Small factories that assemble plastic housings still drive screws by hand, one at a time. They miss screws, and torque varies with the operator. They need an automatic four-spindle screw driving station. The operator sits in front of it, puts in one housing and starts it, and all four screws are driven together. The screws arrive loose, in bulk.

The first housing is 58 x 58 x 32 mm, with a 36 mm round knob at its front and four holes at the corners of a 36 mm square. Later housings will have other rectangles, set up by a technician. Two screw types are used, and the operator changes between them without touching the machine's hardware. Each screw must reach its own torque, whatever the other three do.

The station stands in a dry indoor hall, and is rolled to a new place a few times a year. It is a middle-priced machine: buyers compare it with a second operator, not with a robot cell.

| Need | Target or limit |
|---|---|
| Volume | 60 a year |
| Screws | M3 x 10 pan head and ST2.9 x 9.5; heads 5.6 x 2.4 mm |
| Hole pattern | 36 x 36 mm, and rectangles with sides from 36 to 60 mm |
| Torque | 0.5 to 1.5 N m, shut off screw by screw |
| Cycle | 6 s at most, from start to ready again |
| Duty | 4,000 housings a day |
| Floor space, ready for work | 1,550 x 950 mm at most |
| Height | 2,050 mm at most |
| Mass | 210 kg at most |
| Knee room under the table's edge | at least 200 mm deep |
| Supply | 220 V single phase, 700 W; air at 5 to 6 bar |
| Safety | two-hand start to ISO 13851 type IIIC; the head stays where it is if air fails or the stop is pressed |

**Design reasoning**

**Four drivers that don't fit over four holes**

The hole pattern decides the head. A driver that gives 1.5 N m with its own shut-off is about 48 mm thick, and the holes are 36 mm apart. Side by side over the holes, the drivers would overlap by 12 mm. One motor geared to four outputs would fit, but its single clutch can't shut off four screws separately. So I use four bought electric drivers, 0.3 to 2 N m at 1,000 rpm, each shut off by its own controller, and stand them on a 70 mm square. A shaft with two universal joints leads from each to its bit. The offset is 17 mm each way, 24 mm on the diagonal, over 152 mm of height, so the joints bend 9 degrees.

Each shaft must also give when its bit meets a screw. It slides on a ball spline, because a plain key would bind under torque. The float is 15 mm, with a spring of 1.6 N/mm preloaded by 20 mm. With the screw's tip on the housing, the spring has given 12.5 mm more: 32.5 x 1.6 = 52 N.

The drivers sit on slotted arms. So do the noses that hold the screws, and their arms also swing 16 degrees either way. Together, slot and swing reach any rectangle from 36 to 70 mm. A technician sets the noses on a master part and clamps them.

**Getting screws to the holes**

A head that fetches screws from a presenter must leave the housing. At 200 mm/s, 300 mm each way costs 3 s of my 6. Blowing the screws through hoses costs about half a second. A screw is about 12 mm long in a 6 mm bore, so it can't turn over.

Each screw type has its own vibratory bowl, track and escapement, so changing type is a choice on the touch screen. The same choice picks the drivers' torque. A stepper moves a shuttle with four pockets past the end of the track, and each pocket takes one screw. The pockets are 14 mm apart because the hose fittings below are 13.5 mm wide. A gate with four fingers then pushes the screws into their drops and shuts the slots behind them. Air at 1.5 bar pushes on a 5.6 mm head with 0.15 x 24.6 = 3.7 N. Two mergers on the table join the eight hoses into four.

In the nose the screw comes down a 30 degree branch and lands between two sprung jaws. I estimate that a pair holds 5 N and yields at 16 N when dry. So the blast alone shouldn't push a screw through, and the 52 N bit will. Whether the jaws also catch a screw that arrives at about 5 m/s isn't shown. If one slips through in trials, they need stiffer springs.

**One cylinder, two movements**

The noses must come down close to the housing and stop, while the bits go on. A second cylinder would do it, with another valve in the safety circuit. Instead the nose carriage hangs from the driver carriage on two rods. After 75 mm it lands on two stop bolts, with the jaws 3 mm above the housing, and the drivers travel another 75 mm. The stroke is therefore 150 mm. The cylinder ends 7 mm below the roof panel.

With a 50 mm bore and 1.5 bar, the push is 0.15 x 1,963 = 295 N. The driver carriage adds an estimated 105 N, against 4 x 52 = 208 N from the floats. Going up, 5 bar on the rod side gives 0.5 x 1,649 = 825 N, against about 170 N of carriages.

The bits stand 180 mm in front of the cylinder, so the floats tip the carriage with 208 x 0.18 = 37 N m. Two 25 mm ground rods take this through ball bushings 112 mm long. With the rods' ends taken as clamped, the carriage tilts about 0.04 mm over those 180 mm.

**Frame, table and covers**

At 60 a year I want no welding fixture for the frame. Sawn 40 x 40 aluminium profile needs only drilling and tapping in jigs, and its slots take hinges, covers and brackets anywhere. The front legs stop under the table and the rear posts run up to the roof, which leaves the front open for loading. The table is 12 mm tooling plate, routed and nickel plated. Carriage plates and arms are milled 6061, with both bushing seats of a plate bored in one set-up. Covers are 1.2 mm steel, button shields and hand guards 3 mm, cut by laser, bent where they need stiffness, and powder coated. No piece needs a mould or die of its own.

Wear decides the small parts. The jaws are hardened O1, and the spindles 42CrMo4, induction hardened and ground, in oil-filled bronze bushes. Noses, shuttles and gates are pre-hardened 42CrMo4. The nest is phenolic laminate, which is kind to plastic housings, with 0.2 mm of play a side and a lead-in round the rim. Its sensor looks across 2.5 mm above the pocket's floor, so a housing that stands higher than that isn't seen.

**Wires, air and hoses**

Most of the controls stand behind the knee wall and a locked rear door. The feed hoses have to cross this mains compartment, so each runs through it in one piece, and a membrane plate closes the way in from the feeder box. There is room for 70 mm bends and no more. I estimate that such a bend flattens the bore to 5.8 mm, which leaves a head 0.2 mm.

The two-hand relay feeds the lift's valve, an enable valve and the drivers' start relays through separate contacts. A pilot check valve on each cylinder port holds the head when air or the stop circuit drops.

**Assembly and service**

The base frame comes first, then the left panel, because the feeder shelf would block it. Shelf with its two legs, floor, knee wall and controls follow. The table goes on with column and stop posts, then the start buttons with shields and hand guards, then the rods, and over them the nose carriage, driver carriage, head plate and cylinder. Shafts and drivers come next, then feeders, roof, screen, panels and doors.

To change a bit, one set screw frees the nose and a tube spanner turns the bit out of its M5 thread. Driving tightens that thread. A shuttle draws out with its motor.

**Check against the brief**

- **Screws and change of type:** met in the layout. The two types may need different torques, and with clutches set by hand that would mean resetting four drivers. So each driver's controller holds a torque program for each type, and the touch screen picks it, at a higher price. The passage of heads through the tight bends is to be tested.
- **Pattern:** met, 36 to 70 mm.
- **Torque:** range met, 0.3 to 2 N m with a shut-off each. The spline is rated 5.5 N m. What reaches the screw through joints and bushes is to be measured at the bit.
- **Cycle:** to be tested. Down 0.8 s, twenty turns 1.2 s, up 0.75 s, gate and blast 0.6 s: about 3.4 s plus switching. The shuttle's 126 mm there and back take 2.1 s at 60 mm/s, so its four pockets must fill in about 3 s to keep within 6.
- **Duty:** to be tested.
- **Floor space:** met, about 1,390 x 860 mm, from the feeder flap's handle to the screen in its working place.
- **Height:** met, 1,824 mm over the roof screws.
- **Mass:** met on an estimate of 173 kg, to be weighed. The casters clear the floor by 4 mm once the feet are down. For rolling, they carry 4 x 70 = 280 kg, but the feeder shelf loads the left pair more. The load on each is to be worked out; above 70 kg, stronger casters of the same height are needed.
- **Knee room:** met below the front rail, whose underside is 650 mm above the floor: 268 mm at the wall's top flange and 302 mm below it. The feet meet a frame rail 110 mm high.
- **Supply:** to be tested. With everything running I count about 705 W (drivers 440, feeders 175, 24 V side 90), which is just over. Only the feeder of the chosen screw needs to run, and that brings it to about 620 W. The lift's forces hold at 5 bar.
- **Safety:** to be tested. The relay is type IIIC, but the buttons are 520 mm apart. That rules out one hand, not a hand and an elbow, for which the standard asks 550 mm or a shield. So each button has a shield, with its roof 33 mm above the button: fingers go in, an elbow doesn't. With the noses set to 70 mm, the nearest jaw is only about 220 mm from a button's rim in plan, and ISO 13855 reckons 1,600 mm/s for a hand plus 250 mm of reach, which would leave no time to stop at all. The shield's back wall and a hand guard on its inner side rule out that reach. A hand must first come out at the front edge, 40 mm from the rim, and has 223 mm to go from there. That leaves 263 / 1,600 = 0.164 s. The stopping time is to be tested, and if it is longer, the buttons must move further from the noses before release. Holding the head on loss of air is to be tested too.
- **Volume:** met by the choice of processes. The price is not costed, and must be, against a second operator.

Some weak spots stay open. If a crossed screw bottoms its float, that one screw can meet up to 400 N: a longer float or less pressure on the way down must prevent that. The drivers report torque, not depth, so a screw that jams high can pass as good. Their controllers must count turns too, or a depth sensor must be added. The feeder shelf is no step: I estimate that 60 kg on its end would lift the right feet if it only hung from the frame. So a leg of 30 mm round bar with a levelling foot stands under each outer corner. These two feet are turned down last, until they just bear.

design.py (build123d, millimetres) builds the pieces and their assembly, and ends with product, the parts list, where each made piece names the folder of its shop programs. Its other words: bodies: what moves as one, the first standing still; joins: how the copies of a body hold; joints: a tree, each at 0 in the pose drawn; stops: copies that meet at the end of a range; loops: pins that close a linkage; followers: pushed along until they touch; springs: their two ends; cables: drawn only; order: each copy with the way it comes from, and how far; show: about six seconds of the product at work; carries: the load of its use; yearly: how many are made in a year; spec: the ratings, loads, sizes and flows of such a product; drives: what moves each axis; tools: tool points with their payload. Part 1 of 6:

FILE: design.py
"""Four-spindle, blow-fed screw locking station.

x runs to the right along the front, y from the front of the legs to the back, z up from the floor.
"""

import math
from collections import defaultdict, namedtuple
from contextlib import contextmanager

from build123d import *


UP, DOWN = Vector(0, 0, 1), Vector(0, 0, -1)
RIGHT, LEFT = Vector(1, 0, 0), Vector(-1, 0, 0)
BACK, FRONT = Vector(0, 1, 0), Vector(0, -1, 0)
SIDES = (-1, 1)
CUT = Mode.SUBTRACT
STANDING = (Align.CENTER, Align.CENTER, Align.MIN)

# ---------------------------------------------------------------- rows of holes
COARSE = {3: 0.5, 4: 0.7, 5: 0.8, 6: 1, 8: 1.25, 10: 1.5, 12: 1.75}
CLEAR = {3: 3.4, 4: 4.5, 5: 5.5, 6: 6.6, 8: 9}
SINK = {3: 6.8, 4: 9, 5: 11.2, 6: 13.5, 8: 18}  # for ISO 10642 heads
CLINCH_HOLE = {3: 4.2, 4: 5.4, 5: 6.4}
LEAD_IN = 0.5
Holes = namedtuple("Holes", "kind d points along depth blind sink pitch")


def drilled(d, points, along, depth, blind=False, sink=0):
    return Holes("drill", d, points, along, depth, blind, sink, 0)


def sunk(screw, points, along, depth):
    return drilled(CLEAR[screw], points, along, depth, sink=SINK[screw])


def tapped(d, points, along, depth, blind=False, pitch=None):
    return Holes("tap", d, points, along, depth, blind, 0, pitch or COARSE[d])


def reamed(d, points, along, depth, blind=False):
    return Holes("ream", d, points, along, depth, blind, 0, 0)


def recessed(d, points, along, depth):
    return Holes("flat", d, points, along, depth, True, 0, 0)


def level(points, z):
    """Plan points at one height."""
    return [(x, y, z) for x, y in points]


def corners(x, y, about=(0, 0)):
    return [(about[0] + i * x, about[1] + j * y) for i in SIDES for j in SIDES]


def polar(radius, angle, about=(0, 0)):
    return about[0] + radius * math.cos(math.radians(angle)), about[1] + radius * math.sin(math.radians(angle))


# ---------------------------------------------------------------- frame
PROFILE = 40  # T-slot profile 40 x 40, slot 8
HALF = PROFILE / 2
MOUTH, LIP, SLOT_WIDE, SLOT_SHOULDER, SLOT_DEEP = 8.2, 4.3, 20.5, 8, 12.3
RECESS_WIDE, RECESS_DEEP = 11, 1
CORE, CORE_HALF, EDGE_R, VOID, SKIN = 6.8, HALF - SLOT_DEEP, 3, 5, 2
KEY_HOLE, END_THREAD = 6.5, 26  # way in for the key, and M8 depth of an end joint
WIDTH, DEPTH, HEIGHT = 600, 750, 1820
FLOOR_GAP, BASE_TOP = 70, 690
POST_X, POST_Y = WIDTH / 2 - HALF, DEPTH - HALF
INSIDE_X = WIDTH / 2 - PROFILE
LOW_Z, TOP_Z, ROOF_Z = FLOOR_GAP + HALF, BASE_TOP - HALF, HEIGHT - HALF
DECK_Z = FLOOR_GAP + PROFILE
CROSS_L, SIDE_L = WIDTH - 2 * PROFILE, DEPTH - 2 * PROFILE
LEG_L, REAR_POST_L = BASE_TOP - FLOOR_GAP, HEIGHT - FLOOR_GAP
BEARER_Y = 195
CABINET_Y = 270
ROOF_FRONT = -10
ROOF_RAIL_L = DEPTH - 2 * PROFILE - ROOF_FRONT
CORNER_CAP = 2
SHELF_L, SHELF_TOP = 430, 430
SHELF_Z, SHELF_END = SHELF_TOP - HALF, -WIDTH / 2 - SHELF_L
TIE_Y, TIE_L = 229, SHELF_L - 2 * PROFILE  # either side of the middle
BRACE_RUN = 200
BRACE_L = BRACE_RUN * math.sqrt(2)
KNEE_T, KNEE_W, KNEE_LEG, KNEE_HOLE = 3, 28, 45, 27  # 135 degree bracket of a brace
Gusset = namedtuple("Gusset", "leg hole")
GUSSET, SHELF_GUSSET, GUSSET_W, GUSSET_T = Gusset(60, 35), Gusset(40, 25), 28, 6
FOOT_D, FOOT_STEM, FOOT_INSET = 76, 28, 27  # the inset is from the middle of its leg, both ways
FOOT_PLATE, FOOT_PLATE_T, FOOT_PLATE_HOLE = (16, 60), 12, 48  # half the width, and the reach along each rail
FOOT_Z = FLOOR_GAP - FOOT_PLATE_T
SHELF_LEG = [(30, SHELF_TOP - PROFILE - FOOT_Z)]  # keeps the station from tipping when someone leans on the shelf's end
CASTER_YS, CASTER_D, CASTER_H, CASTER_HOLE, CASTER_TRAIL = (125, 625), 50, 66, 27, 14
STRIP_SECTION = [(5.4, -0.1), (5.4, -1), (4.05, -1), (4.05, -4.35), (4.45, -4.35), (3.8, -6), (3.25, -6), (3.25, -1)]

# ---------------------------------------------------------------- panels and doors
SHEET = 1.2  # all covers; bends have an inside radius of one thickness
GAP, RELIEF = 2, 0.6
BLOCK_FACE, BLOCK_HOLE = 17, 18  # panel block: from the slot to the panel, from the profile to the screw
SIDE_PANEL = (SIDE_L - 2 * GAP, TOP_Z - LOW_Z - PROFILE - 2 * GAP)
LOW_PANEL = (CROSS_L - 2 * GAP, SIDE_PANEL[1])
HIGH_PANEL = (LOW_PANEL[0], HEIGHT - PROFILE - BASE_TOP - 2 * GAP)
BASE_MID = (LOW_Z + TOP_Z) / 2
SIDE_BLOCK_Z, SIDE_BLOCK_Y = (-40, 248), 250  # from the panel's middle
HIGH_BLOCK_Z = (-480, 0, 480)
VENT, VENT_PITCH = (80, 5), 12
FAN, FAN_HOLES, FAN_AT = 80, 71.5, (70, 180)  # right panel, seen from outside
GLAND_AT, SWITCH_AT, AIR_AT, AIR_HOLES, AIR_GROMMET_AT = (280, -190), (280, 225), (200, 40), 20, (105, 40)
AIR_AXIS, AIR_PORT = 36, 48  # from the panel, and from the middle
FLOOR_Y = (35, 738)
FLOOR_SCREWS = [(x, BEARER_Y) for x in (-210, -70, 70, 210)]
FLOOR_REAR_SCREWS = [(x, POST_Y) for x in (-180, 180)]
KNEE_WALL_Y, KNEE_WALL_W, KNEE_FLANGE = 212, 590, 34
KNEE_TOP_SCREWS = (-210, 210)
KNEE_WAYS, GROMMET_HOLE = [(s * 230, TOP_Z - HALF - 20) for s in SIDES], 16.2  # x and z, for the start buttons' leads
ROOF_SCREWS = [(s * POST_X, y) for s in SIDES for y in (80, 375, 670)]
LAMP_AT, LAMP_L, LAMP_HOLES, LAMP_TAB = (90, 345), 300, 157, 2
LAMP_Z, LAMP_SCREWS = HEIGHT + SHEET - 10, [(LAMP_AT[0] + s * LAMP_HOLES, LAMP_AT[1]) for s in SIDES]  # on standoffs
TABLE_T = 12
TABLE_Z = BASE_TOP + TABLE_T
DOOR_W, DOOR_H, DOOR_D = DEPTH - PROFILE - CABINET_Y - HALF - 2 * GAP, HEIGHT - PROFILE - TABLE_Z - 2 * GAP, 18
DOOR_Y, DOOR_Z = (CABINET_Y + POST_Y) / 2, (TABLE_Z + HEIGHT - PROFILE) / 2
WINDOW, WINDOW_X, WINDOW_R, PANE_LAP, PANE_T = (150, 516), 10, 20, 15, 4
DOOR_HINGE_Z, DOOR_HANDLE_X = 364, -162
REAR_DOOR, REAR_DOOR_Z = (LOW_PANEL[0], LOW_PANEL[1] - 4), BASE_MID + 2  # it clears the floor's screws
REAR_HINGE_Z, REAR_CATCH_Z, LOCK_AT = 235, 100, (-228, 0)  # seen from behind
LOCK_L, LOCK_SPINDLE, LOCK_SQUARE, LOCK_CAM, LOCK_TURN = PROFILE + 0.1, 12, 7, (45, 12, 3), 90  # its cam turns behind the post
Hinge = namedtuple("Hinge", "long wide thick reach pitch screw")
DOOR_HINGE, LID_HINGE = Hinge(50, 29, 5, HALF + GAP / 2, 30, 5), Hinge(30, 13, 2.5, 8, 18, 3)
Handle = namedtuple("Handle", "span high d")
DOOR_HANDLE, LID_HANDLE = Handle(100, 34, 8), Handle(70, 24, 7)

# ---------------------------------------------------------------- table, fixture and guides
TABLE_Y, TABLE_R = (-90, DEPTH - PROFILE - GAP), 12
TABLE_SCREWS = [(s * POST_X, y) for s in SIDES for y in (120, 450, 660)]
TABLE_FRONT_SCREWS = [(s * 200, HALF) for s in SIDES]
BUTTON_HOLE = 22.5  # for 22 mm controls
START_BUTTONS = [(s * 260, -50) for s in SIDES]
SHIELD_T, SHIELD_H, SHIELD_W, SHIELD_DEEP = 3, 55, 82, 84  # its roof is 33 above a start button: fingers go in, an elbow doesn't
SHIELD_AT, GUARD_AT, GUARD_L = (257, -4), (213.5, -45), 86  # the middle of each upright wall
SHIELD_FOOT, SHIELD_SCREW, SHIELD_HOLES = 22, 12, 28  # from the wall to the foot's end and to its screws, and half their pitch
SHIELD_SCREWS = [(i * (SHIELD_AT[0] + j * SHIELD_HOLES), SHIELD_AT[1] + SHIELD_SCREW) for i in SIDES for j in SIDES] + corners(GUARD_AT[0] - SHIELD_SCREW, SHIELD_HOLES, (0, GUARD_AT[1]))
BUTTON_NECK, BUTTON_WELL, BUTTON_SUNK = 18, 32, 9.5  # a start button clamps 5.5 of table and box lid; IEC 60947-5-1 allows 6
BUTTON_BOX, BUTTON_LID_H, BUTTON_LID_T, BUTTON_BASE_H = (72, 76), 27, 3, 36
BUTTON_CORD = (-BUTTON_BOX[0] / 2, 0, 10 - BUTTON_LID_H - BUTTON_BASE_H)
CLUSTER = (0, 100)
FIXTURE, FIXTURE_Y = (300, 140, 15), 90
FIXTURE_SCREWS, FIXTURE_DOWELS = corners(125, 40, (0, FIXTURE_Y)), [(s * 100, FIXTURE_Y) for s in SIDES]
NEST, NEST_Y, NEST_Z = (114, 100, 58), 92, TABLE_Z + FIXTURE[2]
NEST_SCREWS, NEST_DOWELS = [(s * 44, 85) for s in SIDES], [(s * 44, 120) for s in SIDES]
PART, PART_H, PART_SUNK, PART_R = 58, 32, 20, 8  # the customer's part
KNOB_D, KNOB_Y, KNOB_SUNK, NEST_PLAY = 36, -46, 8, 0.2
NEST_LEAD_IN, NEST_LEAD_ANGLE = 2, 30  # round the rim of the pocket
PART_Z = NEST_Z + NEST[2] - PART_SUNK
COLUMN, COLUMN_Y, COLUMN_TOP = 2 * PROFILE, 385, 1720
COLUMN_CORES = corners(HALF, HALF)
ROD_D, ROD_TOP = 25, 1730
ROD_Y = 285
RODS = [(s * 90, ROD_Y) for s in SIDES]
SUPPORT_HOLES, SUPPORT_FLANGE, SUPPORT_H = 28, 10, 25  # SHF25
SUPPORT_SCREWS = [(x, y + s * SUPPORT_HOLES) for x, y in RODS for s in SIDES]
ROD_COLLAR_Z = (850, 948)
STOPS = [(s * 78, 219) for s in SIDES]
STOP_POST = [(22, 128)]  # turned pieces: (diameter, length) from z = 0 up
STOP_THREAD, STOP_BUFFER = 36, 10

# ---------------------------------------------------------------- carriages
LIFT_STROKE, APPROACH, FEED_STROKE = 150, 75, 78
PLATE_T, PLATE_W, PLATE_Y, PLATE_R, PLATE_WINDOW = 15, 240, (12, 320), 6, 130
DRIVER_PLATE_Z, NOSE_PLATE_Z, HEAD_PLATE_Z = 1392, 1043, 1555  # undersides
HEAD_PLATE_W, HEAD_PLATE_Y, HEAD_EAR_X = 230, (240, 385), 102
HEAD_GUSSET_Y = COLUMN_Y - HALF
LEAD_HOLES, LEAD_HOLE_D = [(s * 56, 328) for s in SIDES], 26
BUSH_D, BUSH_L, BUSH_PILOT, BUSH_FLANGE, BUSH_FLANGE_T, BUSH_HOLES = 40, 112, 8, 50, 8, 18  # LMKP25LUU
BUSH_SCREWS = [p for rod in RODS for p in corners(BUSH_HOLES, BUSH_HOLES, rod)]
HANGERS, HANGER_D, HANGER_L = [(s * 45, 250) for s in SIDES], 12, 366
HANGER_BUFFER = 5  # takes the knock when the driver carriage picks the nose carriage up
Clamp = namedtuple("Clamp", "outside wide screw reach seat")  # reach: from the shaft to the screw; seat: from the slit to its head
COLLAR, SUPPORT, SLIT = {ROD_D: Clamp(45, 15, 6, 17, 5), HANGER_D: Clamp(28, 11, 4, 9.5, 4)}, Clamp(40, SUPPORT_H - SUPPORT_FLANGE, 6, 19, 9), 1.5
CYLINDER_AT = (0, 280)
CYLINDER_BORE, CYLINDER_END, CYLINDER_END_H, CYLINDER_L, CYLINDER_HOLES, CYLINDER_BOSS = 50, 62, 32, 243, 24, 38  # SC50 x 150
PISTON_ROD_D, PISTON_ROD_OUT, PISTON_ROD_THREAD = 20, 57, 32
PUSH_ROD, PUSH_ROD_HOLES = [(54, 10), (26, 51)], 14.5
COUPLING_L, COUPLING_STUD = 65, 20

# ---------------------------------------------------------------- spindles
DIAGONALS = (225, 315, 45, 135)
DRIVER_HALF, BIT_HALF = 35, 18  # half the sides of the two squares
DRIVER_R, BIT_R = DRIVER_HALF * math.sqrt(2), BIT_HALF * math.sqrt(2)
ARM_T, ARM_W, ARM_END, ARM_SCREW_R = 12, 20, 106, (78, 96)
ARM_SCREWS = [polar(r, a, CLUSTER) for a in DIAGONALS for r in ARM_SCREW_R]
ARM_SWING = 16  # degrees that a tube arm turns either way about its outer screw
DRIVER_ARM_HEAD, DRIVER_ARM_HOLE, DRIVER_ARM_SHIFT = 36, 20, 5
TUBE_ARM_HEAD, TUBE_ARM_SHIFT = 30, 26
PILLAR, PILLAR_Y, EAR_R = [(10, 60)], 30, 7
FLANGE_T, FLANGE_D = 8, 48
DRIVER_Z = DRIVER_PLATE_Z + PLATE_T + ARM_T + PILLAR[0][1] + FLANGE_T
DRIVER_D, DRIVER_L, DRIVER_RING, DRIVER_NOSE_D, DRIVER_NOSE_L, DRIVER_BOOT = 48, 215, 6, 30, 46, 75
DRIVER_SEAM, DRIVER_SCREWS = 0.8, (68, 158)  # between the shells of its case, and their screws from the top
OUTPUT_D, OUTPUT_L, HEX, HEX_DEEP = 13, 62, 6.35, 15  # 1/4 inch hexagon socket
GROOVE_AT, GROOVE_D, GROOVE_R = 9.5, 4.75, 2.5  # locking groove of a shank ISO 1173 E 6.3
OUTPUT_SCREW, OUTPUT_SCREW_TIP = HEX_DEEP - GROOVE_AT, GROOVE_D / 2 + 0.35
UPPER_JOINT_Z, LOWER_JOINT_Z = 1385, 1233
SHAFT_L = math.hypot(UPPER_JOINT_Z - LOWER_JOINT_Z, DRIVER_R - BIT_R)
YOKE_D, YOKE_L, YOKE_BORE, YOKE_FLOOR, YOKE_PIN, PIN_D = 16, 25, 8, 11, 19, 3
SPIGOT_D, SPIGOT_L, SPIGOT_PIN = YOKE_BORE - 0.04, YOKE_L - YOKE_FLOOR, YOKE_PIN - YOKE_FLOOR
STUB_L, STUB_HEX = DRIVER_Z - OUTPUT_L + HEX_DEEP - UPPER_JOINT_Z - YOKE_FLOOR, 17
STUB, STUB_FLATS = [(SPIGOT_D, STUB_L)], HEX - 0.03
# The cylinder ends its stroke before the screws are in: the springs give 12.5 (52 N), and still 2.6 (36 N) on a seated screw.
FLOAT, FLOAT_SPRING = 15, (11.5, 1.2, 36, 56, 12)  # outside, wire, fitted, free, coils
SPLINE_NUT, SPLINE_BALL, KEYWAY = (15, 25), 2, (3, 11, 1.5)  # the float rolls on a ball spline, so that torque doesn't bind it
KEY_SCREWS = [SPLINE_NUT[1] / 2 + s * (KEYWAY[1] - KEYWAY[0]) / 2 for s in SIDES]
SPRING_SEAT = [(12, 2), (8.5, 17)]  # its flange stops on the nut, its screw's head on the sleeve's floor
SEAT_L, SPRING_Z = sum(n for _, n in SPRING_SEAT), SPLINE_NUT[1] + SPRING_SEAT[0][1]
SLEEVE, SLEEVE_BORE = [(20, 28), (16, 40), (SPIGOT_D, SPIGOT_L)], SPRING_Z + FLOAT_SPRING[2]
SLEEVE_L = sum(n for _, n in SLEEVE)
SLEEVE_MOUTH = SHAFT_L - YOKE_FLOOR - SLEEVE_L  # from the lower joint
SPLINE_L = SLEEVE_MOUTH + SPLINE_NUT[1] - YOKE_FLOOR
BIT_D, BIT_L, BIT_HEX, BIT_THREAD, BIT_IN, BIT_TIP_Z = 4, 120, 17, 5, 8, 935  # the bit is screwed in, and driving draws it tighter
SPINDLE_D, SPINDLE_PLAY, SPINDLE_Z = 10, 0.03, BIT_TIP_Z + BIT_L - BIT_IN
SPINDLE = [(SPINDLE_D - SPINDLE_PLAY, LOWER_JOINT_Z - YOKE_L - SPINDLE_Z), (SPIGOT_D, SPIGOT_L)]
TUBE_SEAT_D = 16  # H7, for bushes ISO 2795
ROTARY_BUSH = (TUBE_SEAT_D + 0.03, 20)  # outside as sold, length
TUBE_Z, TUBE_BORE = 935, 11
TUBE = [(18, NOSE_PLATE_Z + PLATE_T + ARM_T - TUBE_Z), (24, 48)]
TUBE_L, TUBE_SEAT, TUBE_SCREW = sum(n for _, n in TUBE), 2 * ROTARY_BUSH[1], 7

# ---------------------------------------------------------------- noses (z = 0 at the end of the guide tube)
HOSE_D, WAY_D, BRANCH_D = 8, 6.5, 6.3  # hose 8 x 6, its ends chamfered inside, for screws M3 x 10 and ST2.9 x 9.5 with heads 5.6 x 2.4
HOSE_BEND = 70  # least radius: a tighter bend flattens the bore until a head sticks
FITTING_D, FITTING_L, FITTING_BORE, FITTING_FUNNEL, HOSE_IN = 13.5, 18, 6.1, 7.2, 16  # push-in fitting with a collet
FITTING_THREAD, FITTING_PITCH, FITTING_TAP = 10, 1, 7.5
NOSE_W, NOSE_T, NOSE_L, NOSE_SPIGOT = 16, 28, 57, (10.95, 14)
SPIGOT_FLATS, SPIGOT_FLAT_L = 10, 7
NOSE_VENT, NOSE_VENT_Z = 5, -28.5  # lets the blast out above the fork
FORK_Z, BRANCH_ANGLE, BRANCH_L, BRANCH_W = -42, 30, 42, 15
BRANCH = Vector(math.sin(math.radians(BRANCH_ANGLE)), 0, math.cos(math.radians(BRANCH_ANGLE)))
BRANCH_END = Vector(0, 0, FORK_Z) + BRANCH * BRANCH_L
JAW_W, JAW_PLAY, JAW_SLOT_FLOOR, JAW_SLOT_TOP = 8, 0.15, 5, -23
JAW_PIN = (10.5, -45)  # y, z
JAW_TAIL, JAW_TAIL_TOP, JAW_TIP, JAW_FACE = (7.5, 13.5), -29, -70, 0.05
JAW_MOUTH, JAW_THROAT = (4.6, -61.5), (2.3, -66.5)  # y and z of the root of a 90 degree groove, at both ends of its ramp
JAW_HEEL = (JAW_PIN[0] - JAW_TAIL[0], JAW_TAIL_TOP - JAW_PIN[1])  # meets the floor of its slot at 9 degrees; a head passes at 5
JAW_SWING = math.degrees(math.asin((JAW_PIN[0] - JAW_SLOT_FLOOR) / math.hypot(*JAW_HEEL)) - math.atan2(*JAW_HEEL))
JAW_SPRING, JAW_SPRING_Z, JAW_SPRING_SEAT = (3.8, 0.5, 7, 9.5, 6), -32.5, 0.8  # a pair holds a screw against 5 N, and yields to 16 N when dry

# ---------------------------------------------------------------- feeder box (x = 0 at the end of the shelf, z = 0 at its underside)
BOX_AT = Vector(SHELF_END, DEPTH / 2, SHELF_TOP - PROFILE)
BOX_L, BOX_HALF, BOX_HEM, BOX_H, BOX_LAP = SHELF_L - 12, TIE_Y + HALF, 2, 247, 15
BOX_SIDE_SCREWS, BOX_END_SCREWS = (118, 200, 282), (-125, 0, 125)
LID_SECTION = [(SHEET / 2, 0.5), (SHEET / 2, 20.6), (53, 38.4), (206, 38.4), (249, 22)]  # middle of the sheet, from the hinge line
LID_L, LID_HINGE_X, LID_HANDLE_Y = BOX_L + SHEET, 158, 185
GABLE = [(3, 19.9), (55, 37.8), (204, 37.8), (BOX_HALF + SHEET, 20.2)]
FLAP, FLAP_Z, FLAP_HINGE_Y, FLAP_HANDLE_Z, FLAP_GAP = (348, 146), 199, 132, 76, 1

# ---------------------------------------------------------------- feeders
FEEDER_DECK, FEEDER_DECK_T = (406, 490), 6
FEEDER_Z = SHELF_TOP + FEEDER_DECK_T
FEEDER_DECK_X = SHELF_END + 5 + FEEDER_DECK[0] / 2
FEEDER_DECK_SCREWS = corners(75, TIE_Y, (-445, DEPTH / 2))
TRACK_YS, ESCAPEMENT_X, ESCAPEMENT_Z = (300, 540), -418, 549
BOWL_D, BOWL_X, BOWL_TRACK, BOWL_FEET = 180, -625, 80, [polar(55, a) for a in (0, 120, 240)]
TRACK_TOP, TRACK_LEDGE, TRACK_FLOOR, TRACK_UNDER, TRACK_SLOT = 17.5, 20.5, 8, -2, (3.3, 11.5)  # heights from the escapement's floor
TRACK_X, TRACK_NOSE, TRACK_HALF, TRACK_BACK, TRACK_SCREWS = (-150, -3.5), -25, 5, 19, [(x, 12) for x in (-120, -60)]
VIBRATOR_X, VIBRATOR_HOLES = -75, (-30, 30)
SHUTTLE_STROKE, GATE_STROKE, SLIDE_PLAY, POCKET_PITCH = 63, 10, 0.05, 14
POCKET_YS = [-POCKET_PITCH * k for k in range(4)]
POCKET_SLOT, POCKET_FLOOR, POCKET_LEDGE = 3.5, 5, TRACK_TOP - 0.2  # the shank hangs in the slot, the head lies on the ledges
POCKET_D, POCKET_X, POCKET_FLARE = 6, -0.3, (0.6, 1.2)  # one head fills it, so that the next stays on the track
DROP_X, DROP_YS, DROP_W = -6.2, [y + SHUTTLE_STROKE for y in POCKET_YS], 6.6
GATE_X, FINGER_W, FINGER_ROOT, FINGER_UNDER = (7, 30), 3.1, 20, 7
GATE_Y = (DROP_YS[-1] - FINGER_W / 2, DROP_YS[0] + FINGER_W / 2)
GATE_AXIS = (sum(GATE_Y) / 2, 10)
BODY_X, BODY_Y, BODY_H, BODY_STEP, BODY_WALL, INLET = (-20, 44), (-70, 78), 34, (18, 10), 10, 12
MOTOR, MOTOR_L, MOTOR_PILOT, MOTOR_HOLES, MOTOR_PLATE_T = 35.2, 56, (22, 2), 13, 4  # NEMA 14
LEAD_SCREW, LEAD_SCREW_END, NUT_M4 = (6.35, 85), 11, 3.2
MOTOR_Y = BODY_Y[0] - MOTOR_PLATE_T
SHUTTLE_X, SHUTTLE_Y, SHUTTLE_H = (-3, 6.5), (MOTOR_Y + MOTOR_PILOT[1] + NUT_M4, 10), TRACK_LEDGE
SHUTTLE_AXIS = (sum(SHUTTLE_X) / 2, 14)
MOTOR_SCREWS, MOTOR_PLATE_SCREWS = corners(MOTOR_HOLES, MOTOR_HOLES, SHUTTLE_AXIS), [(x, -9) for x in (-18, 32)]  # x and z
BODY_SCREWS = [(-14, -50), (12, -50), (-14, 71), (38, 71)]
GALLERY_Z, GALLERY_L, BLOW_Y = 27, 60, GATE_AXIS[0]
BED_X, BED_H = (-24, BODY_X[1]), 16
HOSE_Z, ENTRY_ROWS = ESCAPEMENT_Z - BED_H - FITTING_L - HOSE_BEND, 40  # the hoses leave the box one bend below their fittings, the leads a row higher
HOSE_WINDOW, HOSE_WINDOW_AT, HOSE_WINDOW_R = (320, 70), (460, HOSE_Z + ENTRY_ROWS / 2), 20  # y and z; the entry plate shuts it
LEAD_Z, AIR_WAY_Y, LEAD_WAY_YS = HOSE_Z + ENTRY_ROWS, 380, range(392, 532, 10)  # its upper holes
STAND_AT = [(32, -50), (32, -10)]
SHIM = 1  # changed for a thicker or thinner one to bring the escapement level with its track
STAND = [(16, ESCAPEMENT_Z - BED_H - SHIM - FEEDER_Z)]
Pen = namedtuple("Pen", "bore stroke body nose rod out")
GATE_CYLINDER = Pen(10, GATE_STROKE, 56, 8, 4, 22)
GATE_PORTS, GATE_PORT_D, GATE_PORT_DEEP = [(GATE_CYLINDER.bore / 2 + 2, 0, z) for z in (8, GATE_CYLINDER.body - 8)], 5, 4  # M5
THROTTLE_STUD, THROTTLE_TUBE = GATE_PORT_DEEP - 0.5, Vector(17, 0, 7)  # a speed controller stands in each port
FEEDER_VALVES_AT, VALVE_HOLES = (-478, 190), 45
Manifold = namedtuple("Manifold", "count wide regulated")
# The lift goes down at 1.5 bar (295 N, and 105 N of carriage, against 208 N of floats); the blast is at 1.5 bar too (3.7 N on a head).
LIFT_MANIFOLD, FEEDER_MANIFOLD, VALVE_PORT = Manifold(3, 24, [2]), Manifold(4, 11, [1, 2]), (10, 52)
FLAP_CATCH_SCREWS = [(SHELF_END + 14, DEPTH / 2 + s * 14) for s in SIDES]

# ---------------------------------------------------------------- mergers (z = 0 at the outlets): they lie on the table behind the side doors
MERGERS, HEX_SPACER = [(-190, 440), (215, 440)], (8, 40, 8)  # across flats, length, stud
MERGER_W, MERGER_Y, MERGER_H, MERGER_FORK, MERGER_WAYS, MERGER_SCREWS = 44, (-10, 30), 68, -26, (-11, 11), (-10, -36)
MERGER_Z = TABLE_Z + HEX_SPACER[1] - MERGER_Y[0]
MERGER_BRANCH = Vector(0, BRANCH.X, -BRANCH.Z)
MERGER_END = Vector(0, 0, MERGER_FORK) + MERGER_BRANCH * BRANCH_L
HOSE_HOLE, HOSE_HOLE_YS = 16, (596, 626)  # in the table, for the hoses of each feeder; a hose's bend may begin in it
HOSE_RISE_Z = 560  # below it the hoses run at a slant, the first feeder's over the second's
RING_SENSOR_T, RING_SENSOR_SCREW = 12, 18

# ---------------------------------------------------------------- screen and its arm
ARM_FOOT, ARM_FOOT_SCREWS = (20, 64, 64), (-18, 18)  # thick, long from its pivot, high
ARM_Z, LINK = 1570, 20
SHOULDER = (INSIDE_X - ARM_FOOT[0] / 2, 226)
UPPER_LINK_L, UPPER_LINK_ANGLE, FORE_LINK_L, SCREEN_ANGLE = 125, -57, 170, -5
ELBOW = polar(UPPER_LINK_L, UPPER_LINK_ANGLE, SHOULDER)
WRIST = polar(FORE_LINK_L, 0, ELBOW)
PIVOT_HOLE = 8.2
EYE_D = 25
ELBOW_SPACER = [(EYE_D, (ARM_FOOT[2] - LINK) / 2)]
# Pins in the upper links run in curved grooves of foot and fore link; their ends keep the screen 35 clear of the carriages
STOP_PIN_D, STOP_PIN_R, STOP_PIN_IN, STOP_GROOVE, STOP_GROOVE_DEEP = 5, 8.5, 5, 5.2, 5.5
SHOULDER_RANGE, ELBOW_RANGE = (-23, 85), (-40, 85)
BRACKET_REACH, BRACKET_W, BRACKET_H, BRACKET_BACK, BRACKET_SCREWS = 30, 40, 44, 14, (-12, 12)
SCREEN_BACKING, SCREEN_BACKING_T = (120, 340), 3  # spreads a blow on the stop button over the box's back
SCREEN_BOX, SCREEN_Z, SCREEN_OPENING = (300, 360, 90), 1532, (270, 290)
SCREEN_DOOR, SCREEN_DOOR_SCREWS = (296, 326), corners(139, 154)
SCREEN_SLITS, SCREEN_SLIT, SCREEN_SLIT_PITCH = 15, (50, 4), 11.5
CONDUIT_D, CONDUIT_X = 20, 105
PANEL_BEZEL, PANEL_GLASS, PANEL_CUTOUT, PANEL_DEEP, PANEL_SCREWS = (226, 163), (154, 105), (215, 152), 30, corners(95, 40)  # 7 inch touch panel
BUZZER_AT, PILOT_AT, RESET_AT, STOP_BUTTON_AT = (-90, 122), (90, 122), (-90, -118), (45, -118)

# ---------------------------------------------------------------- controls
BACKPLATE, BACKPLATE_T, BACKPLATE_STANDOFF = (480, 460), 2, 15
BACKPLATE_SCREWS = corners(225, 215)
DIN_RAILS, DIN_L, DIN_HOLES = [(70, 140), (0, -60)], (300, 440), (140, 210)  # 35 mm top-hat rail
DUCT_YS, DUCT_L, DUCT_HOLES = (45, -165), 420, 180
BOARD, BOARD_T, BOARD_AT, BOARD_HOLES = (100, 70), 1.6, (-150, 140), corners(45, 30)
BOARD_PLUGS = {"24 V": (-28, -24), "PLC": (14, -24), **{f"driver {k}": (20 * k - 50, 23) for k in range(1, 5)}}
EARTH_AT = (-190, -195)
LOCK_WASHER_T, LUG_T, LUG_WIRE, STUD_D = 0.5, 0.8, (8, 0, 8), 4
PANEL_EARTH, FLOOR_EARTH, DOOR_EARTH, DECK_EARTH, BOX_EARTH = (0, -170), (-100, 400), 30, (-350, 165), (-190, 100)  # each in its own sheet; a door's from its hinge edge
RACK_AT, RACK, RACK_FOOT, RACK_SCREWS = (58, 622), (110, 150, 310), 22, corners(68, 55)
SUPPLY_H, SUPPLY_ZS, SUPPLY_DEEP = 58, [40 + 62 * k for k in range(4)], 144
SUPPLY_OUT, SUPPLY_SIGNAL, SUPPLY_MAINS, SOCKET_L = -25, -30, (5, 35), 8  # x of its sockets
LIFT_VALVES_AT = (130, 480)
TABLE_WAYS, TABLE_WAY_D = [(-60, 500), (170, 370), (160, 640)], 40

# ---------------------------------------------------------------- the holes of each piece
def key_holes(heights, along):
    return drilled(KEY_HOLE, [Vector(0, 0, z) - along * CORE_HALF for z in heights], along, 2 * CORE_HALF)


def end_threads(length, cores=((0, 0),), both=True):
    return [tapped(8, level(cores, 0), UP, END_THREAD, True), *[tapped(8, level(cores, length), DOWN, END_THREAD, True)] * both]


def both_ends(d, length, depth):
    return [tapped(d, [(0, 0, 0)], UP, depth, True), tapped(d, [(0, 0, length)], DOWN, depth, True)]


def cross_hole(kind, d, z, across):
    return kind(d, [(0, -across / 2, z)], BACK, across)


def fitting_holes(points, along):
    return tapped(FITTING_THREAD, points, along, FITTING_TAP, True, FITTING_PITCH)


RAIL_HEIGHTS = [HALF, TOP_Z - FLOOR_GAP]
FOOT_THREAD = tapped(8, [(0, 0, 0)], UP, 16, True)
FOOT_PLATE_SCREWS = [(FOOT_PLATE_HOLE, 0), (0, FOOT_PLATE_HOLE)]
FOOT_PLATE_HOLES = [
    drilled(CLEAR[8], [(0, 0, FOOT_PLATE_T)], DOWN, FOOT_PLATE_T),
    drilled(CLEAR[6], level(FOOT_PLATE_SCREWS, FOOT_PLATE_T), DOWN, FOOT_PLATE_T),
    tapped(12, [(FOOT_INSET, FOOT_INSET, FOOT_PLATE_T)], DOWN, FOOT_PLATE_T),
]
LEG_HOLES = [key_holes([*RAIL_HEIGHTS, SHELF_Z - FLOOR_GAP], RIGHT), key_holes(RAIL_HEIGHTS, BACK), FOOT_THREAD]
REAR_POST_HOLES = [*LEG_HOLES[:2], *[key_holes([ROOF_Z - FLOOR_GAP], way) for way in (RIGHT, BACK)], FOOT_THREAD]
CROSS_RAIL_HOLES = end_threads(CROSS_L)
SIDE_RAIL_HOLES = [key_holes([BEARER_Y - PROFILE], RIGHT), *end_threads(SIDE_L)]
SHELF_ARM_HOLES = [key_holes([HALF, SHELF_L - HALF], RIGHT), key_holes([SHELF_L - HALF], BACK), *end_threads(SHELF_L, both=False)]
SHELF_LEG_HOLES = [tapped(12, [(0, 0, 0)], UP, 45, True), tapped(8, [(0, 0, SHELF_LEG[0][1])], DOWN, END_THREAD, True)]
SHELF_RAIL_HOLES = [key_holes([SIDE_L / 2 + s * TIE_Y for s in SIDES], RIGHT), *end_threads(SIDE_L)]
SHELF_TIE_HOLES = end_threads(TIE_L)
ROOF_BOLT = CABINET_Y - ROOF_FRONT - PROFILE
ROOF_RAIL_HOLES = [recessed(14, [(0, HALF, ROOF_BOLT)], FRONT, SLOT_DEEP), drilled(CLEAR[8], [(0, CORE_HALF, ROOF_BOLT)], FRONT, PROFILE - SLOT_DEEP), *end_threads(ROOF_RAIL_L)]
CABINET_POST_L = HEIGHT - PROFILE - TABLE_Z
CABINET_POST_HOLES = end_threads(CABINET_POST_L)
ROOF_CORNER_L = PROFILE - CORNER_CAP
ROOF_CORNER_HOLES = [drilled(KEY_HOLE, [Vector(0, 0, HALF - CORNER_CAP) - way * CORE_HALF], way, HALF + 6) for way in (LEFT, FRONT)]
COLUMN_HOLES = end_threads(COLUMN_TOP - TABLE_Z, COLUMN_CORES, False)
HANGER_HOLES = [tapped(6, [(0, 0, 0)], UP, 15, True)]

COLUMN_SCREWS = [(x, COLUMN_Y + y) for x, y in COLUMN_CORES]
POST_SCREWS = [(s * POST_X, CABINET_Y) for s in SIDES]
HOSE_XS = [x + way for x, _ in MERGERS for way in MERGER_WAYS]
MERGER_BOLTS = [(x, y - at) for x, y in MERGERS for at in MERGER_SCREWS]
RACK_BOLTS = [(RACK_AT[0] + x, RACK_AT[1] + y) for x, y in RACK_SCREWS]
LIFT_VALVE_BOLTS = [(LIFT_VALVES_AT[0] + s * VALVE_HOLES, LIFT_VALVES_AT[1]) for s in SIDES]
TABLE_EARTH, DOWEL_SEAT = (-120, 560), 5.97
TABLE_HOLES = [
    sunk(6, level(TABLE_SCREWS + TABLE_FRONT_SCREWS, TABLE_T), DOWN, TABLE_T),
    sunk(8, level(COLUMN_SCREWS + POST_SCREWS + STOPS, 0), UP, TABLE_T),
    tapped(6, level(FIXTURE_SCREWS + SUPPORT_SCREWS, TABLE_T), DOWN, TABLE_T),
    tapped(5, level(RACK_BOLTS + LIFT_VALVE_BOLTS + MERGER_BOLTS + SHIELD_SCREWS, TABLE_T), DOWN, TABLE_T),
    tapped(4, [(*TABLE_EARTH, TABLE_T)], DOWN, TABLE_T),
    drilled(HOSE_HOLE, [(x, y, TABLE_T) for x in HOSE_XS for y in HOSE_HOLE_YS], DOWN, TABLE_T),
    reamed(DOWEL_SEAT, level(FIXTURE_DOWELS, TABLE_T), DOWN, TABLE_T),
]
FIXTURE_HOLES = [
    drilled(CLEAR[6], level(FIXTURE_SCREWS, FIXTURE[2]), DOWN, FIXTURE[2]),
    tapped(6, level(NEST_SCREWS, FIXTURE[2]), DOWN, FIXTURE[2]),
    reamed(DOWEL_SEAT, level(NEST_DOWELS, FIXTURE[2]), DOWN, FIXTURE[2]),
    reamed(6.03, level(FIXTURE_DOWELS, FIXTURE[2]), DOWN, FIXTURE[2]),
]
NEST_SCREW_SUNK, PART_SENSOR_Z = 30, NEST[2] - PART_SUNK + 2.5  # the sensor sees only a part that is right down
NEST_HOLES = [
    drilled(CLEAR[6], level(NEST_SCREWS, NEST[2]), DOWN, NEST[2]),
    recessed(14, level(NEST_SCREWS, NEST[2]), DOWN, NEST_SCREW_SUNK),
    drilled(6.1, level(NEST_DOWELS, 0), UP, 12, True),
    tapped(4, [(0, NEST_Y + NEST[1] / 2, PART_SENSOR_Z)], FRONT, NEST_Y + NEST[1] / 2 - CLUSTER[1] - PART / 2 - NEST_PLAY),
]
BUSH_TAPS = tapped(5, level(BUSH_SCREWS, PLATE_T), DOWN, PLATE_T)
PUSH_ROD_SCREWS = corners(PUSH_ROD_HOLES, PUSH_ROD_HOLES, CYLINDER_AT)
DRIVER_PLATE_HOLES = [BUSH_TAPS, tapped(6, level(ARM_SCREWS + PUSH_ROD_SCREWS, PLATE_T), DOWN, PLATE_T), drilled(HANGER_D + 0.5, level(HANGERS, PLATE_T), DOWN, PLATE_T)]
NOSE_PLATE_HOLES = [BUSH_TAPS, tapped(6, level(ARM_SCREWS[1::2], PLATE_T), DOWN, PLATE_T), drilled(CLEAR[6], level(HANGERS, PLATE_T), DOWN, PLATE_T)]
CYLINDER_SCREWS = corners(CYLINDER_HOLES, CYLINDER_HOLES, CYLINDER_AT)
HEAD_PLATE_HOLES = [
    drilled(CLEAR[6], level(CYLINDER_SCREWS, PLATE_T), DOWN, PLATE_T),
    tapped(6, level(SUPPORT_SCREWS + [(s * (COLUMN / 2 + GUSSET.hole), HEAD_GUSSET_Y) for s in SIDES], PLATE_T), DOWN, PLATE_T),
]
HEAD_PLATE_WAYS = [(CYLINDER_BOSS + 0.2, [CYLINDER_AT]), (ROD_D + 0.5, RODS), (LEAD_HOLE_D, LEAD_HOLES)]
STOP_POST_HOLES = [tapped(8, [(0, 0, 0)], UP, 22, True), tapped(12, [(0, 0, STOP_POST[0][1])], DOWN, STOP_THREAD, True)]
PUSH_ROD_L = sum(n for _, n in PUSH_ROD)
PUSH_ROD_BORE = [tapped(16, [(0, 0, PUSH_ROD_L)], DOWN, COUPLING_STUD + 4, True, 1.5)]
PUSH_ROD_BOLTS = [drilled(CLEAR[6], level(corners(PUSH_ROD_HOLES, PUSH_ROD_HOLES), 0), UP, PUSH_ROD[0][1])]
PILLARS = [(0, s * PILLAR_Y) for s in SIDES]
DRIVER_ARM_HOLES = [sunk(5, level(PILLARS, 0), UP, ARM_T)]
TUBE_ARM_HOLES = [reamed(TUBE[0][0] + 0.03, [(0, 0, ARM_T)], DOWN, ARM_T), tapped(4, [(0, -TUBE_ARM_HEAD / 2, ARM_T / 2)], BACK, TUBE_ARM_HEAD / 2 - 7)]
FLANGE_HOLES = [drilled(CLEAR[5], level(PILLARS, FLANGE_T), DOWN, FLANGE_T)]
PILLAR_HOLES = both_ends(5, PILLAR[0][1], 12)
STAND_HOLES = both_ends(6, STAND[0][1], 16)
STUB_HOLES = [cross_hole(drilled, PIN_D, SPIGOT_PIN, YOKE_BORE)]
SLEEVE_BORES = [recessed(SPRING_SEAT[0][0] + 0.2, [(0, 0, 0)], UP, SLEEVE_BORE)]
SLEEVE_HOLES = [cross_hole(drilled, PIN_D, SLEEVE_L - SPIGOT_PIN, YOKE_BORE), tapped(3, [(0, -SLEEVE[0][0] / 2, z) for z in KEY_SCREWS], BACK, 3)]
SPRING_SEAT_HOLES = [drilled(CLEAR[4], [(0, 0, SEAT_L)], DOWN, SEAT_L)]
SPLINE_HOLES = [cross_hole(drilled, PIN_D, SPIGOT_PIN, YOKE_BORE), tapped(4, [(0, 0, SPLINE_L)], DOWN, 12, True)]
SPINDLE_L = sum(n for _, n in SPINDLE)
SPINDLE_BORES = [tapped(BIT_THREAD, [(0, 0, 0)], UP, BIT_IN + 2, True)]
SPINDLE_HOLES = [cross_hole(drilled, PIN_D, SPINDLE_L - SPIGOT_PIN, YOKE_BORE)]
TUBE_HOLES = [tapped(3, [(0, -TUBE[0][0] / 2, TUBE_SCREW)], BACK, 4.5)]
NOSE_HOLES = [
    drilled(WAY_D, [(0, 0, -NOSE_L)], UP, NOSE_L - 24, True),
    drilled(BIT_D + 0.2, [(0, 0, NOSE_SPIGOT[1])], DOWN, NOSE_SPIGOT[1] + 26),
    fitting_holes([BRANCH_END], -BRANCH),
    drilled(BRANCH_D, [BRANCH_END], -BRANCH, BRANCH_L, True),
    drilled(NOSE_VENT, [(-NOSE_W / 2, 0, NOSE_VENT_Z)], RIGHT, NOSE_W / 2 - 1, True),
    reamed(PIN_D - 0.02, [(-NOSE_W / 2, s * JAW_PIN[0], JAW_PIN[1]) for s in SIDES], RIGHT, NOSE_W + 1),
    *[recessed(4, [(0, s * JAW_SLOT_FLOOR, JAW_SPRING_Z)], FRONT * s, JAW_SPRING_SEAT) for s in SIDES],
]
JAW_HOLES = [
    drilled(PIN_D + 0.2, [(JAW_W / 2, *JAW_PIN)], LEFT, JAW_W),
    drilled(4, [(0, JAW_TAIL[0], JAW_SPRING_Z)], BACK, JAW_SLOT_FLOOR - JAW_SPRING_SEAT + JAW_SPRING[2] - JAW_TAIL[0], True),
]
BOWL_BOLTS = [(BOWL_X + x, at - BOWL_TRACK + y) for at in TRACK_YS for x, y in BOWL_FEET]
VIBRATOR_BOLTS = [(ESCAPEMENT_X + VIBRATOR_X + x, at + TRACK_SCREWS[0][1]) for at in TRACK_YS for x in VIBRATOR_HOLES]
STAND_BOLTS = [(ESCAPEMENT_X + x, at + y) for at in TRACK_YS for x, y in STAND_AT]
FEEDER_VALVE_BOLTS = [(FEEDER_VALVES_AT[0] + s * VALVE_HOLES, FEEDER_VALVES_AT[1]) for s in SIDES]


def on_deck(points):
    return [(x - FEEDER_DECK_X, y - DEPTH / 2, FEEDER_DECK_T) for x, y in points]


FEEDER_DECK_HOLES = [
    drilled(CLEAR[6], on_deck(FEEDER_DECK_SCREWS + BOWL_BOLTS + VIBRATOR_BOLTS + STAND_BOLTS), DOWN, FEEDER_DECK_T),
    tapped(5, on_deck(FEEDER_VALVE_BOLTS), DOWN, FEEDER_DECK_T),
    tapped(4, on_deck([*FLAP_CATCH_SCREWS, DECK_EARTH]), DOWN, FEEDER_DECK_T),
]
TRACK_HOLES = [drilled(CLEAR[4], level(TRACK_SCREWS, TRACK_LEDGE), DOWN, TRACK_LEDGE - TRACK_UNDER)]
SHUTTLE_HOLES = [tapped(4, [(SHUTTLE_AXIS[0], SHUTTLE_Y[0], SHUTTLE_AXIS[1])], BACK, 10, True)]
MOTOR_PLATE_HOLES = [sunk(3, [(x, BODY_Y[0], z) for x, z in MOTOR_SCREWS], FRONT, MOTOR_PLATE_T)]
GATE_HOLES = [tapped(GATE_CYLINDER.rod, [(GATE_X[1], *GATE_AXIS)], LEFT, GATE_X[1] - FINGER_ROOT)]
BODY_HOLES = [
    drilled(CLEAR[5], level(BODY_SCREWS, 0), UP, BODY_H),
    drilled(2.5, [(DROP_X, y, SHUTTLE_H) for y in DROP_YS], UP, GALLERY_Z - SHUTTLE_H, True),
    tapped(4, [(0, 0, BODY_H)], DOWN, BODY_H - SHUTTLE_H),
    drilled(5, [(DROP_X, BODY_Y[1], GALLERY_Z)], FRONT, GALLERY_L, True),
    tapped(6, [(DROP_X, BODY_Y[1], GALLERY_Z)], FRONT, 9, True),
    tapped(5, [(DROP_X, BLOW_Y, BODY_H)], DOWN, 5.5, True),
    tapped(GATE_CYLINDER.nose, [(BODY_X[1], *GATE_AXIS)], LEFT, BODY_WALL, pitch=1),
]
DROPS = [(DROP_X, y) for y in DROP_YS]
BED_HOLES = [
    tapped(5, level(BODY_SCREWS, 0), DOWN, BED_H),
    drilled(CLEAR[6], level(STAND_AT, 0), DOWN, BED_H),
    drilled(WAY_D, level(DROPS, 0), DOWN, BED_H, sink=9.4),
    fitting_holes(level(DROPS, -BED_H), UP),
    tapped(4, [(x, BODY_Y[0], z) for x, z in MOTOR_PLATE_SCREWS], BACK, 10, True),
]
MERGER_OUTLETS, MERGER_INLETS, MERGER_BRANCHES = ([point + RIGHT * x for x in MERGER_WAYS] for point in (Vector(), DOWN * MERGER_H, MERGER_END))
RING_SENSOR_BOLTS = [point + BACK * RING_SENSOR_SCREW for point in MERGER_OUTLETS]
MERGER_HOLES = [
    fitting_holes(MERGER_OUTLETS, DOWN),
    fitting_holes(MERGER_INLETS, UP),
    fitting_holes(MERGER_BRANCHES, -MERGER_BRANCH),
    drilled(WAY_D, MERGER_OUTLETS, DOWN, MERGER_H),
    drilled(BRANCH_D, MERGER_BRANCHES, -MERGER_BRANCH, BRANCH_L, True),
    tapped(5, RING_SENSOR_BOLTS, DOWN, HEX_SPACER[2] + 1, True),
    drilled(CLEAR[5], [(0, MERGER_Y[1], z) for z in MERGER_SCREWS], FRONT, MERGER_Y[1] - MERGER_Y[0]),
]
ARM_FOOT_Y = CABINET_Y - SHOULDER[1]
ARM_FOOT_HOLES = [drilled(PIVOT_HOLE, [(0, 0, ARM_FOOT[2] / 2)], DOWN, ARM_FOOT[2]), drilled(CLEAR[6], [(ARM_FOOT[0] / 2, ARM_FOOT_Y, z) for z in ARM_FOOT_SCREWS], LEFT, ARM_FOOT[0])]
UPPER_LINK_HOLES, FORE_LINK_HOLES = ([drilled(PIVOT_HOLE, [(x, 0, LINK / 2) for x in (0, n)], DOWN, LINK)] for n in (UPPER_LINK_L, FORE_LINK_L))
STOP_PIN_XS = (STOP_PIN_R, UPPER_LINK_L - STOP_PIN_R)
UPPER_LINK_HOLES += [reamed(STOP_PIN_D - 0.02, [(x, 0, LINK / 2) for x in STOP_PIN_XS], DOWN, LINK)]
ELBOW_SPACER_HOLES = [drilled(d, [(x, 0, ELBOW_SPACER[0][1])], DOWN, ELBOW_SPACER[0][1]) for d, x in ((PIVOT_HOLE, 0), (STOP_PIN_D + 0.1, STOP_PIN_R))]
BRACKET_HOLES = [drilled(PIVOT_HOLE, [(0, 0, BRACKET_H / 2)], DOWN, BRACKET_H), tapped(6, [(x, -BRACKET_REACH, 0) for x in BRACKET_SCREWS], BACK, BRACKET_BACK)]
DIN_SCREWS = [(x + s * reach, y) for (x, y), reach in zip(DIN_RAILS, DIN_HOLES) for s in SIDES]
DUCT_SCREWS = [(s * DUCT_HOLES, y) for y in DUCT_YS for s in SIDES]
BOARD_SCREWS = [(BOARD_AT[0] + x, BOARD_AT[1] + y) for x, y in BOARD_HOLES]


# ================================================================ features that several pieces use
def on(point, out=UP, across=None):
    """A place at a point, with its z along out and its x along across."""
    return Location(Plane(origin=Vector(point), x_dir=across, z_dir=out))


def block(x, y, z, mode=Mode.ADD):
    """A box between two values on each axis."""
    with Locations((min(x), min(y), min(z))):
        Box(abs(x[1] - x[0]), abs(y[1] - y[0]), abs(z[1] - z[0]), align=(Align.MIN,) * 3, mode=mode)


def about(size, middle=0):
    return middle - size / 2, middle + size / 2


def peg(d, length, start=(0, 0, 0), along=UP, mode=Mode.ADD):
    with Locations(on(start, along)):
        Cylinder(d / 2, length, align=STANDING, mode=mode)


def outline(points, plane=Plane.XY):
    with BuildSketch(plane) as sketch:
        with BuildLine():
            Polyline(*points, close=True)
        make_face()
    return sketch.sketch


def rounded(size, radius, at=(0, 0), z=0):
    with BuildSketch(Plane.XY.offset(z)) as sketch:
        with Locations(at):
            RectangleRounded(size[0], size[1], radius)
    return sketch.sketch


def hexagon(flats, z=0):
    with BuildSketch(Plane.XY.offset(z)) as sketch:
        RegularPolygon(flats / 2, 6, major_radius=False)
    return sketch.sketch


def spun(points, mode=Mode.ADD):
    """Revolves (radius, z) points about z."""
    revolve(outline(points, Plane.XZ), Axis.Z, mode=mode)


def stepped(steps, lead_in=LEAD_IN):
    """(radius, z) along the outside of a turned piece, with a chamfer on every outer corner."""
    points, z = [], 0
    for before, (d, length), after in zip([(0, 0), *steps], steps, [*steps[1:], (0, 0)]):
        r = d / 2
        points += [(r - lead_in, z), (r, z + lead_in)] if before[0] < d else [(r, z)]
        z += length
        points += [(r, z - lead_in), (r - lead_in, z)] if after[0] < d else [(r, z)]
    return [(0, 0), *points, (0, z)]


def drill_size(row):
    return {"tap": round(row.d - row.pitch + 0.01, 1), "ream": round(row.d - 0.2, 1) if row.d < 13 else round(row.d) - 0.25}.get(row.kind, row.d)


def drill_depth(row):
    """To the end of the drill's full diameter."""
    return row.depth + row.blind * {"tap": 3 * row.pitch, "ream": 1}.get(row.kind, 0)

def bore(rows):
    for row in rows:
        r, pilot, end = row.d / 2, drill_size(row) / 2, drill_depth(row)
        mouth = [(row.sink / 2, 0), (r, row.sink / 2 - r)] if row.sink else [(r, 0)]
        floor = [(pilot, row.depth), (pilot, end)] if end > row.depth else []
        point = 0.6 * pilot if row.blind and row.kind != "flat" else 0
        with BuildPart(mode=Mode.PRIVATE) as hole:
            spun([(0, 0), *mouth, (r, row.depth), *floor, (0, end + point)])
        with Locations(*[on(p, row.along) for p in row.points]):
            add(hole.part, mode=CUT)


def pierce(d, points, out=UP, reach=5):
    """Holes that the laser cuts in a sheet."""
    with Locations(*[on(p, out) for p in points]):
        Cylinder(d / 2, 2 * reach, mode=CUT)


def folded(points, plane, t=SHEET):
    """The section of a bent sheet whose middle runs through the points."""
    line = [Vector(p) for p in points]
    normals = [UP.cross((b - a).normalized()) for a, b in zip(line, line[1:])]
    mitres = [(a + b) / (1 + a.dot(b)) for a, b in zip([normals[0], *normals], [*normals, normals[-1]])]
    left, right = ([p + m * (s * t / 2) for p, m in zip(line, mitres)] for s in (1, -1))
    with BuildSketch(plane) as sketch:
        with BuildLine():
            Polyline(*left, *right[::-1], close=True)
        make_face()
        for k in range(1, len(line) - 1):
            inner, outer = (left[k], right[k]) if normals[k - 1].cross(normals[k]).Z > 0 else (right[k], left[k])
            for corner, radius in ((inner, t), (outer, 2 * t)):
                fillet(sketch.vertices().sort_by_distance(corner)[0], radius)
    return sketch.sketch


def tray(w, h, depth):
    """A sheet with its face on z = 0 and four flanges folded to -z; the corners are relieved at the bends and closed below them."""
    for plane, span, run in ((Plane.XZ, w, h), (Plane.YZ, h, w)):
        edge = (span - SHEET) / 2
        extrude(folded([(-edge, -depth), (-edge, -SHEET / 2), (edge, -SHEET / 2), (edge, -depth)], plane), run / 2 - 2 * SHEET - RELIEF, both=True)
    for s in SIDES:
        block((s * w / 2, s * (w / 2 - SHEET)), about(h - 2 * SHEET - 0.4), (-depth, -4 * SHEET))
        block(about(w - 2 * SHEET - 0.4), (s * h / 2, s * (h / 2 - SHEET)), (-depth, -4 * SHEET))


def slits(size, points, plane=Plane.XY):
    with BuildSketch(plane) as sketch:
        with Locations(*points):
            SlotOverall(*size)
    return sketch.sketch


def curved_slot(centre, radius, angles, wide, z=0):
    with BuildSketch(Plane.XY.offset(z)) as sketch:
        with BuildLine():
            middle = CenterArc(centre, radius, min(angles), max(angles) - min(angles))
        SlotArc(middle, wide)
    return sketch.sketch


def hinge_screws(hinge, side):
    """Where a leaf's screws stand, from the middle of the hinge: side -1 is the fixed leaf."""
    return [(side * hinge.reach, s * hinge.pitch / 2) for s in SIDES]


# ================================================================ frame
def t_slot(x=0, face=HALF):
    """One slot, open toward +y."""
    half = [(RECESS_WIDE / 2, 0), (RECESS_WIDE / 2, RECESS_DEEP), (MOUTH / 2, RECESS_DEEP), (MOUTH / 2, LIP), (SLOT_WIDE / 2, LIP), (SLOT_WIDE / 2, SLOT_SHOULDER), (SLOT_WIDE / 2 - SLOT_DEEP + SLOT_SHOULDER, SLOT_DEEP)]
    return outline([(x + u, face - v) for u, v in half] + [(x - u, face - v) for u, v in half[::-1]])


def square_section():
    with BuildSketch() as sketch:
        RectangleRounded(PROFILE, PROFILE, EDGE_R)
        with PolarLocations(0, 4):
            add(t_slot(), mode=CUT)
        with Locations(*corners(HALF - SKIN - VOID / 2, HALF - SKIN - VOID / 2)):
            Rectangle(VOID, VOID, mode=CUT)
        Circle(CORE / 2, mode=CUT)
    return sketch.sketch


def quarter_section():
    """Quarter-round profile: slots toward +x and +y, R40 on the far side."""
    with BuildSketch() as sketch:
        with Locations((HALF, HALF)):
            Circle(PROFILE)
        Rectangle(PROFILE, PROFILE, mode=Mode.INTERSECT)
        with PolarLocations(0, 2, -90, 180):
            add(t_slot(), mode=CUT)
        with BuildSketch(mode=CUT):
            with Locations((HALF, HALF)):
                Circle(PROFILE - SKIN)
                Circle(PROFILE - SKIN - 4, mode=CUT)
            with Locations((-EDGE_R, -EDGE_R)):
                Rectangle(PROFILE, PROFILE, mode=Mode.INTERSECT)
        Circle(CORE / 2, mode=CUT)
    return sketch.sketch


def column_section():
    """Profile 80 x 80: eight slots, four cores and a cross-shaped hollow."""
    with BuildSketch() as sketch:
        RectangleRounded(COLUMN, COLUMN, EDGE_R)
        with PolarLocations(0, 4):
            for s in SIDES:
                add(t_slot(s * HALF, PROFILE), mode=CUT)
            arm, root, tip = HALF - SLOT_WIDE / 2 - 2.5, HALF - CORE_HALF, PROFILE - 2.5
            add(outline([(-root, 0), (root, 0), (root, PROFILE - SLOT_DEEP - 2), (arm, PROFILE - SLOT_SHOULDER - 1), (arm, tip), (-arm, tip), (-arm, PROFILE - SLOT_SHOULDER - 1), (-root, PROFILE - SLOT_DEEP - 2)]), mode=CUT)
        with Locations(*corners(PROFILE - SKIN - VOID / 2, PROFILE - SKIN - VOID / 2)):
            Rectangle(VOID, VOID, mode=CUT)
        with Locations(*COLUMN_CORES):
            Circle(CORE / 2, mode=CUT)
    return sketch.sketch


def member(section, length, holes):
    with BuildPart() as part:
        extrude(section, length, dir=UP)
        bore(holes)
    return part.part


def make_leg():
    return member(square_section(), LEG_L, LEG_HOLES)


def make_rear_post():
    return member(square_section(), REAR_POST_L, REAR_POST_HOLES)


def make_cross_rail():
    return member(square_section(), CROSS_L, CROSS_RAIL_HOLES)


def make_side_rail():
    return member(square_section(), SIDE_L, SIDE_RAIL_HOLES)


def make_shelf_arm():
    return member(square_section(), SHELF_L, SHELF_ARM_HOLES)


def make_shelf_rail():
    return member(square_section(), SIDE_L, SHELF_RAIL_HOLES)


def make_shelf_tie():
    return member(square_section(), TIE_L, SHELF_TIE_HOLES)


def make_roof_rail():
    return member(square_section(), ROOF_RAIL_L, ROOF_RAIL_HOLES)


def make_cabinet_post():
    return member(quarter_section(), CABINET_POST_L, CABINET_POST_HOLES)


def make_roof_corner():
    return member(quarter_section(), ROOF_CORNER_L, ROOF_CORNER_HOLES)


def make_column():
    return member(column_section(), COLUMN_TOP - TABLE_Z, COLUMN_HOLES)


def make_brace():
    """Mitred at both ends; the long side is +x."""
    with BuildPart() as part:
        extrude(square_section(), BRACE_L / 2 + PROFILE, both=True)
        for s in SIDES:
            split(bisect_by=Plane(origin=(0, 0, s * BRACE_L / 2), z_dir=(-1, 0, s)), keep=Keep.BOTTOM)
    return part.part
